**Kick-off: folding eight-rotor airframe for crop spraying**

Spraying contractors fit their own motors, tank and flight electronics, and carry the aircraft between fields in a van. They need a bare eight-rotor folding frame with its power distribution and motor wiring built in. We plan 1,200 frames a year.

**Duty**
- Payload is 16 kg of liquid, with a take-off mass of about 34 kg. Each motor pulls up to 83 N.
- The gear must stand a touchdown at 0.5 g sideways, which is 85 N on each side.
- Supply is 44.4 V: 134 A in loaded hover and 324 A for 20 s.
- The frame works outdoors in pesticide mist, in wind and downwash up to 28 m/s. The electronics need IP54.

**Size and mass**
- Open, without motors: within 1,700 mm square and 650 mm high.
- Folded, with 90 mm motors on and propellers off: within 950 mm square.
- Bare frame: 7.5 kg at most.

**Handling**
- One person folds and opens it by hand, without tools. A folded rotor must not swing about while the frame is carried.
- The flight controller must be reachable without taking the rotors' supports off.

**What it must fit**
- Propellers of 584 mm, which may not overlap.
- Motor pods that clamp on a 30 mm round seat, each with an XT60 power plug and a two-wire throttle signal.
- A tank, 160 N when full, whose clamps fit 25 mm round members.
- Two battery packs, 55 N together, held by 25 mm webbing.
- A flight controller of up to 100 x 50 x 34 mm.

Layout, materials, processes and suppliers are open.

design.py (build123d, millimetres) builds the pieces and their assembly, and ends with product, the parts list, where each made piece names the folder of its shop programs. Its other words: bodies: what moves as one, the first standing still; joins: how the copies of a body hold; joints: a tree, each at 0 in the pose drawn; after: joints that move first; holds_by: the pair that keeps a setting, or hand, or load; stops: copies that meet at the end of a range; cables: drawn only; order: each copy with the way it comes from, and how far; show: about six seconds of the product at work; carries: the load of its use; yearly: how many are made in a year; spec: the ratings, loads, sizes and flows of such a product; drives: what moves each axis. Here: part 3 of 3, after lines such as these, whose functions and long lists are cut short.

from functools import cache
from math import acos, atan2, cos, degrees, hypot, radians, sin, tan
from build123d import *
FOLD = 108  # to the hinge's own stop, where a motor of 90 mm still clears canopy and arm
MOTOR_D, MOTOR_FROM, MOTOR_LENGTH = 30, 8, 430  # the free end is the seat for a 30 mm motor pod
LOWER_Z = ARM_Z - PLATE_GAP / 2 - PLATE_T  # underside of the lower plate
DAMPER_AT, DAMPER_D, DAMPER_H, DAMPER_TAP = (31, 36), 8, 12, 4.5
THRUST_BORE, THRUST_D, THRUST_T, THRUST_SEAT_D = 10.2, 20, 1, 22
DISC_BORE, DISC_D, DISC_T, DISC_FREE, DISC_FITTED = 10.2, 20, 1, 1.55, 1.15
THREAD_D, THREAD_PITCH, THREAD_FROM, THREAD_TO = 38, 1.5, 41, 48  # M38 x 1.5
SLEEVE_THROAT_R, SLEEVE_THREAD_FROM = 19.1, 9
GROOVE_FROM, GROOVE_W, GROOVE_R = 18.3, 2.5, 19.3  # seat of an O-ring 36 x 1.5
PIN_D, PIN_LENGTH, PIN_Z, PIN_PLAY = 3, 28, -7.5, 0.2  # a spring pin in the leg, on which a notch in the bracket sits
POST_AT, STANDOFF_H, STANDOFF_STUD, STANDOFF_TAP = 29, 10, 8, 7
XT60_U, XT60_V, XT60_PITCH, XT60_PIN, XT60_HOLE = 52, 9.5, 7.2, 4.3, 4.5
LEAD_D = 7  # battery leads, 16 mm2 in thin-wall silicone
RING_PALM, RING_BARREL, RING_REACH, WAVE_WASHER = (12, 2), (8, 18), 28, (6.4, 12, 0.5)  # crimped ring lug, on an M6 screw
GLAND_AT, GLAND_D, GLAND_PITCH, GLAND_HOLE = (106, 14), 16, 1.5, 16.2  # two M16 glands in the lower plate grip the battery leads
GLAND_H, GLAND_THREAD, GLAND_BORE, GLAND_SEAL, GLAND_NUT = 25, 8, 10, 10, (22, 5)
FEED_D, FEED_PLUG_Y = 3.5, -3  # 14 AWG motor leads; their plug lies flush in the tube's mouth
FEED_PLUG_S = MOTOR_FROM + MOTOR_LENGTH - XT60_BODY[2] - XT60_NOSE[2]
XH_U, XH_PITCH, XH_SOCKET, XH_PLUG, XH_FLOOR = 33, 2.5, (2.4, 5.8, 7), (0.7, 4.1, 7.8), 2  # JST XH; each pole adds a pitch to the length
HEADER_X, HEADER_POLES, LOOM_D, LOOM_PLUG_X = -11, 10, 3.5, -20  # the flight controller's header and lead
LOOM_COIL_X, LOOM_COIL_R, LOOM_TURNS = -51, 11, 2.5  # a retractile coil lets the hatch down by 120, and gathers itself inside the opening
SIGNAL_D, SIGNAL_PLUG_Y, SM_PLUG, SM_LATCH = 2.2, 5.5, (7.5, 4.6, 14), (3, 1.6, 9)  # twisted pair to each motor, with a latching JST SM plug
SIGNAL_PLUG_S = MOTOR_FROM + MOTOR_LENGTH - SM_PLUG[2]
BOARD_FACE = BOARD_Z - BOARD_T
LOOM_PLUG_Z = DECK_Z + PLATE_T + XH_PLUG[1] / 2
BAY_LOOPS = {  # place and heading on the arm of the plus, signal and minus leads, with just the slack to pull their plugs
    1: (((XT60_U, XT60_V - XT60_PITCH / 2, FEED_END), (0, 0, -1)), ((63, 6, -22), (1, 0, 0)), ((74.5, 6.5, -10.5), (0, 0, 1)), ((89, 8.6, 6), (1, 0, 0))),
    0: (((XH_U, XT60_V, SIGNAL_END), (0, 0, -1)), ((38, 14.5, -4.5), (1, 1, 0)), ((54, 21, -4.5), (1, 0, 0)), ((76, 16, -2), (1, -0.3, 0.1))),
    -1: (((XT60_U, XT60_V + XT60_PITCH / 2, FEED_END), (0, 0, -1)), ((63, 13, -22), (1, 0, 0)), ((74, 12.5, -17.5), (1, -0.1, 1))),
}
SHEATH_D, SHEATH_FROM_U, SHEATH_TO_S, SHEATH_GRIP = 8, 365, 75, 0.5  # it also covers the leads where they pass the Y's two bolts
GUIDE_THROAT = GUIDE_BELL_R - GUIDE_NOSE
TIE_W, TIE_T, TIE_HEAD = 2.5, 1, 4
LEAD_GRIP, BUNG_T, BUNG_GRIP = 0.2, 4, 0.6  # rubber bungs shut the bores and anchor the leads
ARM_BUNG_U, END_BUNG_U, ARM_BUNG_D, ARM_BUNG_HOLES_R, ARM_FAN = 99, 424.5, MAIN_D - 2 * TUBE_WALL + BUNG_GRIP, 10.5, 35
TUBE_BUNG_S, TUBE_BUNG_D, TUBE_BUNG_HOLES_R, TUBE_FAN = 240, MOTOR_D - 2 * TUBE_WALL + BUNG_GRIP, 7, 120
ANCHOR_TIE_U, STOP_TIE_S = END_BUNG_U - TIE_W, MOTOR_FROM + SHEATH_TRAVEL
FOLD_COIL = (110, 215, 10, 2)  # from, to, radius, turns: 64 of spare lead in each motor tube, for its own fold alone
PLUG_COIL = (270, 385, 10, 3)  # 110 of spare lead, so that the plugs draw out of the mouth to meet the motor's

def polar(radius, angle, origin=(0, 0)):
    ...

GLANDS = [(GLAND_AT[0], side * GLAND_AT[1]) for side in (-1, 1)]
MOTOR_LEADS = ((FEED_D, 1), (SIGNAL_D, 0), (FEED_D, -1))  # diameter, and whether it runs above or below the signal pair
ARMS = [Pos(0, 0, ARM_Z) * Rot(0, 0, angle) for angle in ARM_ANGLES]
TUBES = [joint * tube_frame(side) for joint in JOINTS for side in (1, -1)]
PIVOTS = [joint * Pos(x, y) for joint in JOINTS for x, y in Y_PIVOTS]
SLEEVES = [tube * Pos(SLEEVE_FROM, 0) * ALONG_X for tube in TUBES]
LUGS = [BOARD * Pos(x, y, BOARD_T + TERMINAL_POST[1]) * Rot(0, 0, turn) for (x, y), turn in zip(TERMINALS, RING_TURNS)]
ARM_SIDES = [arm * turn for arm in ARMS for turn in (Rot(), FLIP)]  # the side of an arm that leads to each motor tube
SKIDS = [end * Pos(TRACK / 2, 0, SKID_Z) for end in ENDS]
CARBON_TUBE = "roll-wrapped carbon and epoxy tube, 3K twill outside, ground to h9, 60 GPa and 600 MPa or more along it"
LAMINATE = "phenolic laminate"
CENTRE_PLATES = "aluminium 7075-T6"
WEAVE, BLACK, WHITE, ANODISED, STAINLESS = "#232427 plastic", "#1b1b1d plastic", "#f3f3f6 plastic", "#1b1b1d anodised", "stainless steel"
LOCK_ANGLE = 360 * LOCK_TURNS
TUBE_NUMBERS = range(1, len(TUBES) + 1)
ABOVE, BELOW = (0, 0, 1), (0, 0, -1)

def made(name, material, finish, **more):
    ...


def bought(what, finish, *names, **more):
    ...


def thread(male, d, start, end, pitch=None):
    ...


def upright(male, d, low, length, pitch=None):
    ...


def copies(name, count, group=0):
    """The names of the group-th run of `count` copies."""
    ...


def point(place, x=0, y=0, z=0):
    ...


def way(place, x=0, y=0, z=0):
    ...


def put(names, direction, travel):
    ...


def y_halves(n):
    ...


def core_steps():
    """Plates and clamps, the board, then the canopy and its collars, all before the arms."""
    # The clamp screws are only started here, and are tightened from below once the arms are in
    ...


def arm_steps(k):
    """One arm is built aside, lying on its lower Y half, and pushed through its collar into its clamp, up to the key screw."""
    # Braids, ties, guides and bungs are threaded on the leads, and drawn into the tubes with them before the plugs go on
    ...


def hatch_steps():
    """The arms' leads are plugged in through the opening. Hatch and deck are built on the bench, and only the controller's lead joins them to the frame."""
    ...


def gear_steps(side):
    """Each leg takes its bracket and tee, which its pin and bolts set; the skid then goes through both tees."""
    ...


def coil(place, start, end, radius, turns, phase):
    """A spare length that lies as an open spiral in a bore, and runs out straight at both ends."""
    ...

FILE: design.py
def over_hinge(n, y=0.0, z=0.0):
    """The braid's stations on the frame and on the motor tube, or those of a lead that lies so far off its middle."""
    side, tube = ARM_SIDES[n - 1], TUBES[n - 1]
    return ([(point(side, u, ARM_BUNG_HOLES_R + y, z), way(side, x=1)) for u in (SHEATH_FROM_U, ANCHOR_TIE_U + TIE_W / 2, END_BUNG_U + BUNG_T)],
            [(point(tube, s, y, z), way(tube, x=1)) for s in (GUIDE_THROAT, STOP_TIE_S + TIE_W / 2, SHEATH_TO_S)])


def cable(d, finish, fixed, moving=(), body=None):
    return {"d": d, "finish": finish,
            "through": [[on, list(place), list(heading)] for on, stations in (("frame", fixed), (body, moving)) for place, heading in stations]}


def motor_lead(n, d, level):
    """One of a motor's three leads: from its plug under the board straight along the arm; in the braid round the hub and through
    the guide; by a coil that pays out for the fold to the tube's bung; and by a second coil to its plug."""
    hand = 1 if n % 2 else -1
    arm, side, tube, fan = ARMS[(n - 1) // 2], ARM_SIDES[n - 1], TUBES[n - 1], level * hand
    bay = [(point(arm, u, hand * v, z), way(arm, du, hand * dv, dz)) for (u, v, z), (du, dv, dz) in BAY_LOOPS[level]]
    in_arm, in_tube = over_hinge(n, *((0, fan * FEED_D / 2) if level else (FEED_D - SIGNAL_D / 2, 0)))
    arm_hole, tube_hole = polar(ARM_BUNG_HOLES_R, fan * ARM_FAN), polar(TUBE_BUNG_HOLES_R, fan * TUBE_FAN)
    plug = (FEED_PLUG_S, FEED_PLUG_Y, fan * XT60_PITCH / 2) if level else (SIGNAL_PLUG_S, SIGNAL_PLUG_Y, 0)
    fixed = [*bay, *[(point(side, ARM_BUNG_U + u, *arm_hole), way(arm, x=1)) for u in (0, BUNG_T)], *in_arm]
    moving = [*in_tube, *coil(tube, *FOLD_COIL, fan * TUBE_FAN), *[(point(tube, TUBE_BUNG_S + s, *tube_hole), way(tube, x=1)) for s in (0, BUNG_T)],
              *coil(tube, *PLUG_COIL, fan * TUBE_FAN), (point(tube, *plug), way(tube, x=1))]
    return cable(d, {1: "red silicone", 0: "white rubber", -1: "black silicone"}[level], fixed, moving, f"tube {n}")


def battery_lead(k, finish, hang):
    """From its lug over the opening's trim, and down through its gland."""
    lug, mouth = point(LUGS[k], RING_REACH, 0, (RING_BARREL[0] + RING_PALM[1]) / 2), LOWER_Z + GLAND_THREAD / 2
    heading = degrees(atan2(GLANDS[k][1] - lug[1], GLANDS[k][0] - lug[0]))
    bend = ((*polar(mouth - lug[2], heading, GLANDS[k]), lug[2]), (*polar(1, heading), 0))
    return cable(LEAD_D, finish, [(lug, way(LUGS[k], x=1)), bend, *[((*GLANDS[k], z), BELOW) for z in (mouth, LOWER_Z - GLAND_H)], *hang])


def controller_lead():
    """From the header to a coil beside the deck, and on to a plug that lies ready there."""
    start, steps = BOARD_FACE - XH_FLOOR - XH_PLUG[2], round(4 * LOOM_TURNS)
    top, bottom = start - LOOM_COIL_R, LOOM_PLUG_Z + 2 * LOOM_D
    fall = (bottom - top) / (radians(360) * LOOM_TURNS * LOOM_COIL_R)
    spiral = [((*polar(LOOM_COIL_R, 90 * (k + 1), (LOOM_COIL_X, 0)), top + (bottom - top) * k / steps), (*polar(1, 90 * (k + 2)), fall))
              for k in range(steps + 1)]
    return cable(LOOM_D, "white rubber", [((HEADER_X, 0, start), BELOW), ((HEADER_X - LOOM_COIL_R, 0, top), (-1, 0, 0)), *spiral,
                                          ((LOOM_PLUG_X, -LOOM_COIL_R, LOOM_PLUG_Z), (1, 0, 0))])


def all_joints(name, value, numbers=TUBE_NUMBERS):
    return {f"{name} {n}": value for n in numbers}


INNER_FIRST, OUTER_NEXT, OUTER_FOLD = (1, 3, 5, 7), (2, 4, 6, 8), 90  # of two neighbours, the second folds to lie outside the first

product = {
    "name": "Eight-rotor folding sprayer airframe, 16 kg class",
    "yearly": 1200,
    "pieces": {
        **made("Lower plate", CENTRE_PLATES, ANODISED), **made("Upper plate", CENTRE_PLATES, ANODISED),
        **made("Nut plate", "aluminium 5052-H32", ANODISED),
        **made("Controller deck", LAMINATE, WEAVE), **made("Battery plate", LAMINATE, WEAVE), **made("Skid", LAMINATE, WEAVE),
        **made("Main arm", CARBON_TUBE, WEAVE), **made("Motor tube", CARBON_TUBE, WEAVE), **made("Leg", CARBON_TUBE, WEAVE),
        **made("Clamp saddle", "aluminium 6063-T6", ANODISED),
        **made("Clamp cap", "aluminium 6063-T6", ANODISED),
        **made("Plate spacer", "aluminium 6061-T6", ANODISED),
        **made("Canopy bracket", "aluminium 6063-T6", ANODISED),
        **made("Canopy", "ASA", WHITE), **made("Belly hatch", "ASA", BLACK),
        **made("Root collar", "rubber EPDM", "black rubber"), **made("Hatch gasket", "foam", "black foam"),
        **made("Arm bung", "rubber EPDM", "black rubber"), **made("End bung", "rubber EPDM", "black rubber"),
        **made("Tube bung", "rubber EPDM", "black rubber"), **made("Lead guide", "acetal (POM)", BLACK),
        **made("Y half", "PA6-GF30", BLACK), **made("Skid tee", "PA6-GF30", BLACK), **made("Plate bracket", "PA6-GF30", BLACK),
        **made("Pivot bush", "phosphor bronze", "phosphor bronze"), **made("Pivot insert", "aluminium 6061-T6", ANODISED),
        **made("Brake plate", "stainless spring steel 301", STAINLESS),

        **made("Tube socket", "aluminium A380", "#1b1b1d paint",
               threads=[thread(True, THREAD_D, (THREAD_FROM, 0, 0), (THREAD_TO, 0, 0), THREAD_PITCH)]),
        **made("Lock sleeve", "aluminium 6061-T6", ANODISED,
               threads=[thread(False, THREAD_D, (0, 0, SLEEVE_THREAD_FROM), (0, 0, GROOVE_FROM), THREAD_PITCH)]),
        **made("Leg socket", "aluminium A380", "#1b1b1d paint"),
        **made("End foam", "foam", "black foam"), **made("Middle foam", "foam", "black foam"),
        **made("Distribution board", "FR4", "black plastic"), **made("Inlet terminal", "brass C360", "tin"),
        # Screws that end in tapped metal or a press nut are set with medium thread locker
        **bought("ISO7380 M3x6", STAINLESS, "Deck screw", "Damper screw"),
        **bought("ISO7380 M3x8", STAINLESS, "Standoff screw", "Bracket screw"),
        **bought("ISO7380 M3x10", STAINLESS, "Top screw", "Key screw"),
        **bought("ISO7380 M3x12", STAINLESS, "Hatch screw"),
        **bought("ISO7380 M4x16", "blackened steel", "Canopy screw"),
        **bought("ISO7380 M5x50", STAINLESS, "Pivot screw"),
        **bought("ISO7380 M5x60", STAINLESS, "Arm bolt"),
        **bought("ISO4762 M3x5", STAINLESS, "Tube screw", "Stop screw"),
        **bought("ISO4762 M3x16", STAINLESS, "Pinch screw"),
        **bought("ISO4762 M3x20", STAINLESS, "Tee screw"),
        **bought("ISO4762 M3x35", STAINLESS, "Clamp screw", "Foot bolt"),
        **bought("ISO4762 M4x14", STAINLESS, "Plate screw"),
        **bought("ISO4762 M4x40", STAINLESS, "Leg bolt"),
        **bought("ISO4762 M4x40", "#55565a steel", "Nose screw"),
        **bought("ISO4762 M4x55", STAINLESS, "Root bolt"),
        **bought("ISO4762 M5x12", STAINLESS, "Flange screw"),
        **bought("ISO4762 M6x10", STAINLESS, "Terminal screw"),
        **bought("ISO10511 M3", STAINLESS, "Tee nut", "Pinch nut", "Foot nut", "Standoff nut"),
        **bought("ISO10511 M4", STAINLESS, "Nose nut", "Leg nut", "Plate nut"),
        **bought("ISO10511 M5", STAINLESS, "Arm nut", "Pivot nut"),
        **bought("CLINCH M5", STAINLESS, "Flange nut"),
        **bought("ISO7089 M3", STAINLESS, "Tee washer", "Hatch washer"),
        **bought("ISO7089 M4", STAINLESS, "Root washer"),
        **bought("ISO7089 M5", STAINLESS, "Arm washer"),
        **bought("DIN137 M6", STAINLESS, "Terminal washer"),
        **bought(f"friction washer of cotton and phenolic laminate, {THRUST_BORE} x {THRUST_D} x {THRUST_T}", "#3a2a1e plastic", "Thrust washer",
                 material="phenolic laminate", grams=0.3),
        **bought("shim ring DIN 988, 10 x 16 x 0.5", STAINLESS, "Spring shim", material="stainless spring steel 301", grams=0.5),
        **bought(f"disc spring DIN 2093, {DISC_D} x {DISC_BORE} x {DISC_T}, free height {DISC_FREE}", STAINLESS, "Disc spring",
                 material="stainless spring steel 301", grams=1.8),
        **bought(f"spring pin ISO 8752, {PIN_D} x {PIN_LENGTH}", STAINLESS, "Leg pin", material="stainless spring steel 301", grams=1),
        **bought("EPDM sponge U trim for a 2 mm edge, 1.06 m, ends bonded", "black rubber", "Rim seal", material="foam", grams=10),
        **bought("EPDM U trim for a 2 mm edge, 0.45 m", "black rubber", "Edge trim", material="rubber EPDM", grams=7),
        **bought("blind grommet for a 16 mm hole in 2 mm sheet", "black rubber", "Pump grommet", "Sensor grommet", material="rubber EPDM", grams=1),
        **bought("cable tie 2.5 mm, cut short", "black plastic", "Anchor tie", "Stop tie", material="PA6", grams=0.1),
        **bought("ring lug for 16 mm2 and M6, tinned, barrel sleeved", "tin", "Ring lug", material="copper", grams=6),
        **bought("membrane vent patch, 12 mm, on a self-adhesive polyester backing", "white plastic", "Bay vent", material="PET", grams=0.1),
        **bought("ORING 36x1.5", "black rubber", "Lock O-ring"),
        **bought("vinyl label 26 x 25, self-adhesive", "#f2c235 plastic", "Label", material="PVC", grams=0.2),
        **bought("rubber sealing washer 4.1 x 9 x 1", "black rubber", "Canopy washer", material="rubber EPDM", grams=0.1),
        **bought("GLAND M16", "black plastic", "Cable gland"),
        **bought("nylon lock nut M16 x 1.5", "black plastic", "Gland nut", material="PA6", grams=1.3,
                 threads=[upright(False, GLAND_D, 0, GLAND_NUT[1], GLAND_PITCH)]),
        **bought("nylon standoff M3 x 10, male-female", "black plastic", "Board standoff", material="PA6", grams=0.2,
                 threads=[upright(False, 3, 0, STANDOFF_TAP), upright(True, 3, STANDOFF_H, STANDOFF_STUD)]),
        **bought("rubber bobbin mount 8 x 12, M3 female-female", "black rubber", "Deck damper", material="rubber NR", grams=2,
                 threads=[upright(False, 3, z, DAMPER_TAP) for z in (0, DAMPER_H - DAMPER_TAP)]),
        **bought("XT60 board socket, female, 60 A", "#e8b21a plastic", "Motor outlet", material="PA6", grams=3.5),
        **bought("XT60 cable plug, male, 60 A", "#e8b21a plastic", "Board plug", material="PA6", grams=3.5),
        **bought("XT60 cable plug, female, 60 A", "black plastic", "Motor plug", material="PA6", grams=3.5),
        **bought("JST XH board socket, 2 poles", "white plastic", "Signal outlet", material="PA6", grams=0.3),
        **bought("JST XH cable plug, 2 poles", "white plastic", "Signal plug", material="PA6", grams=0.2),
        **bought("JST SM cable plug with latch, 2 poles", "black plastic", "Throttle plug", material="PA6", grams=0.5),
        **bought("JST XH board socket, 10 poles", "white plastic", "Controller header", material="PA6", grams=1.1),
        **bought("JST XH cable plug, 10 poles", "white plastic", "Header plug", "Controller plug", material="PA6", grams=0.8),
    },
    "bodies": {
        "frame": ["Lower plate-1"],
        **{f"tube {n}": [f"{name}-{n}" for name in ("Tube socket", "Lead guide", "Stop tie", "Tube bung", "Motor tube", "Tube screw",
                                                     "Stop screw", "Motor plug", "Throttle plug")]
           for n in TUBE_NUMBERS},
        **{f"sleeve {n}": [f"Lock sleeve-{n}", f"Lock O-ring-{n}"] for n in TUBE_NUMBERS},
    },
    "joins": [
        *[[f"Motor tube-{n}", f"Tube socket-{n}", "glue"] for n in TUBE_NUMBERS],
        *[[f"{outlet}-{n}", "Distribution board-1", "solder"] for outlet in ("Motor outlet", "Signal outlet") for n in TUBE_NUMBERS],
        *[[f"{plug}-{n}", f"{outlet}-{n}", "press"]
          for plug, outlet in (("Board plug", "Motor outlet"), ("Signal plug", "Signal outlet")) for n in TUBE_NUMBERS],
        ["Controller header-1", "Distribution board-1", "solder"], ["Header plug-1", "Controller header-1", "press"],
        *[[f"Inlet terminal-{n}", "Distribution board-1", "solder"] for n in (1, 2)],
        *[[f"Pivot insert-{2 * n - 1 + k}", y_halves(n)[k], "press"] for n in TUBE_NUMBERS for k in (0, 1)],
        *[[nut, f"Nut plate-{k + 1}", "press"] for k in range(4) for nut in copies("Flange nut", 3, k)],
        *[[plate, "Lower plate-1", "glue"] for plate in copies("Nut plate", 4)],
        *[[f"{inner}-{n}", f"{outer}-{n}", "press"]
          for inner, outer in (("Arm bung", "Main arm"), ("End bung", "Main arm"), ("Leg pin", "Leg")) for n in range(1, 5)],
        *[[f"Tube bung-{n}", f"Motor tube-{n}", "press"] for n in TUBE_NUMBERS],
        *[[name, "Belly hatch-1", "glue"] for name in ("Hatch gasket-1", "Bay vent-1")], ["Pump grommet-1", "Lower plate-1", "snap"],
        *[[grommet, "Belly hatch-1", "snap"] for grommet in copies("Sensor grommet", 4)],
        *[[f"Label-{n}", f"Main arm-{n}", "glue"] for n in range(1, 5)],
        *[[f"Root collar-{n}", "Canopy-1", "snap"] for n in range(1, 5)],
        *[[f"Plate bracket-{n}", f"Leg-{n}", "clamp"] for n in range(1, 5)],
        *[[f"Skid tee-{n}", other, "clamp"] for n in range(1, 5) for other in (f"Leg-{n}", f"Skid-{(n + 1) // 2}")],
        *[[f"End foam-{n}", f"Skid-{(n + 1) // 2}", "press"] for n in range(1, 5)],
        *[[f"Middle foam-{n}", f"Skid-{n}", "press"] for n in (1, 2)],
    ],
    "joints": [
        # The sleeve locks a tube open. At any other angle the drag that the pivot nut sets on the disc springs holds it.
        # A tube reaches its folded stop while its neighbour is open; the second of the two is left at 90 degrees, clear of the first
        *[{"name": f"fold {n}", "type": "hinge", "on": "frame", "moves": f"tube {n}", "at": point(PIVOTS[n - 1]),
           "axis": way(TUBES[n - 1], z=1), "range": [0, FOLD],
           "after": {f"lock {n}": LOCK_ANGLE}, "holds_by": [f"Thrust washer-{2 * n}", f"Tube socket-{n}"]} for n in TUBE_NUMBERS],
        # The sleeve is tightened until its cone wedges, which may be up to 2.5 mm past 0 as the lip beds in
        *[{"name": f"lock {n}", "type": "screw", "on": f"tube {n}", "moves": f"sleeve {n}", "at": point(SLEEVES[n - 1]),
           "axis": way(TUBES[n - 1], x=1), "pitch": THREAD_PITCH,
           "range": [0, LOCK_ANGLE], "holds_by": [f"Lock O-ring-{n}", f"Tube socket-{n}"]} for n in TUBE_NUMBERS],
    ],
    "drives": [],  # sold without motors: every joint is worked by hand
    "stops": [
        *[{"joint": f"fold {n}", "at": at, "between": [f"Tube socket-{n}", y_halves(n)[0]]} for n in TUBE_NUMBERS for at in (0, FOLD)],
        *[{"joint": f"lock {n}", "at": at, "between": [f"Lock sleeve-{n}", other]} for n in TUBE_NUMBERS
          for at, other in ((0, y_halves(n)[0]), (LOCK_ANGLE, f"Stop screw-{n}"))],
    ],
    # One rail: 44.4 V from the buyer's two packs in series, 134 A in loaded hover and 324 A for 20 s, by the 16 mm2 leads to the board.
    # Eight motor feeds: XT60 outlet and a 14 AWG pair each, 16 A in hover and 40 A peak, to the plug for the buyer's motor pod.
    # Eight throttle signals: from the flight controller's header on the board, by an XH outlet and a twisted pair each, to the same pods.
    # The motor rail has no fuses yet, though each of the eight feeds needs its own; the buyer's anti-spark plug on the two open leads is the only isolator.
    # Over each hinge the motor's three leads lie in one braid of PET, shrunk down on them so that it can be pushed.
    "cables": [
        battery_lead(0, "red silicone", [((95, -32, 438), (-0.45, -0.75, -0.5)), ((92, -62, 424), (0.4, -0.8, -0.45)),
                                         ((112, -110, 365), (0.03, -0.1, -1)), ((103, -110, 302), (-0.3, 0, -0.95))]),
        battery_lead(1, "black silicone", [((88, -6, 432), (-0.55, -0.7, -0.45)), ((80, -48, 416), (0.35, -0.85, -0.4)),
                                           ((103, -97, 360), (0.1, -0.2, -1)), ((104, -100, 322), (-0.05, 0, -1))]),
        *[motor_lead(n, d, level) for n in TUBE_NUMBERS for d, level in MOTOR_LEADS],
        *[cable(SHEATH_D, "black plastic", *over_hinge(n), f"tube {n}") for n in TUBE_NUMBERS],
        controller_lead(),
    ],
    "order": [
        *core_steps(),
        *[step for k in range(4) for step in arm_steps(k)],
        put(copies("Root washer", 8), BELOW, 10), put(copies("Root bolt", 8), BELOW, 60),
        *hatch_steps(), *gear_steps(0), *gear_steps(1),
        put("Battery plate-1", (0, -1, 0), 200), put(copies("Plate screw", 4), ABOVE, 20), put(copies("Plate nut", 4), BELOW, 12),
    ],
    "show": [
        {"move": all_joints("lock", LOCK_ANGLE), "seconds": 0.8},
        {"move": all_joints("fold", FOLD, INNER_FIRST), "seconds": 1.2},
        {"move": all_joints("fold", OUTER_FOLD, OUTER_NEXT), "seconds": 1.2},
        {"move": all_joints("fold", 0, OUTER_NEXT), "seconds": 1.1},
        {"move": all_joints("fold", 0, INNER_FIRST), "seconds": 1.1},
        {"move": all_joints("lock", 0), "seconds": 0.8},
    ],
    "carries": [{"on": ["Battery plate-1"], "newtons": 55}, {"on": copies("Leg", 4), "newtons": 160}],  # two packs; the full tank
    "spec": {
        "grams": 7100,
        "size": [1550, 1550, 570],
        "volts": 44.4,
        "ip": 54,  # the bay; tank, pump and hoses are the buyer's, and the frame holds no fluid
        "loads": [*[{"on": f"Motor tube-{n}", "newtons": 83, "way": [0, 0, 1], "at": point(TUBES[n - 1], MOTOR_FROM + MOTOR_LENGTH - 5)}
                    for n in (1, 2)],
                  {"on": "Skid-1", "newtons": 85, "way": [-1, 0, 0], "at": point(SKIDS[0])},  # its half of a touchdown at 0.5 g sideways
                  {"in": "Canopy-1", "bar": 0.005}],  # the bay is vented, and bears only downwash and wind, up to 28 m/s
    },
}
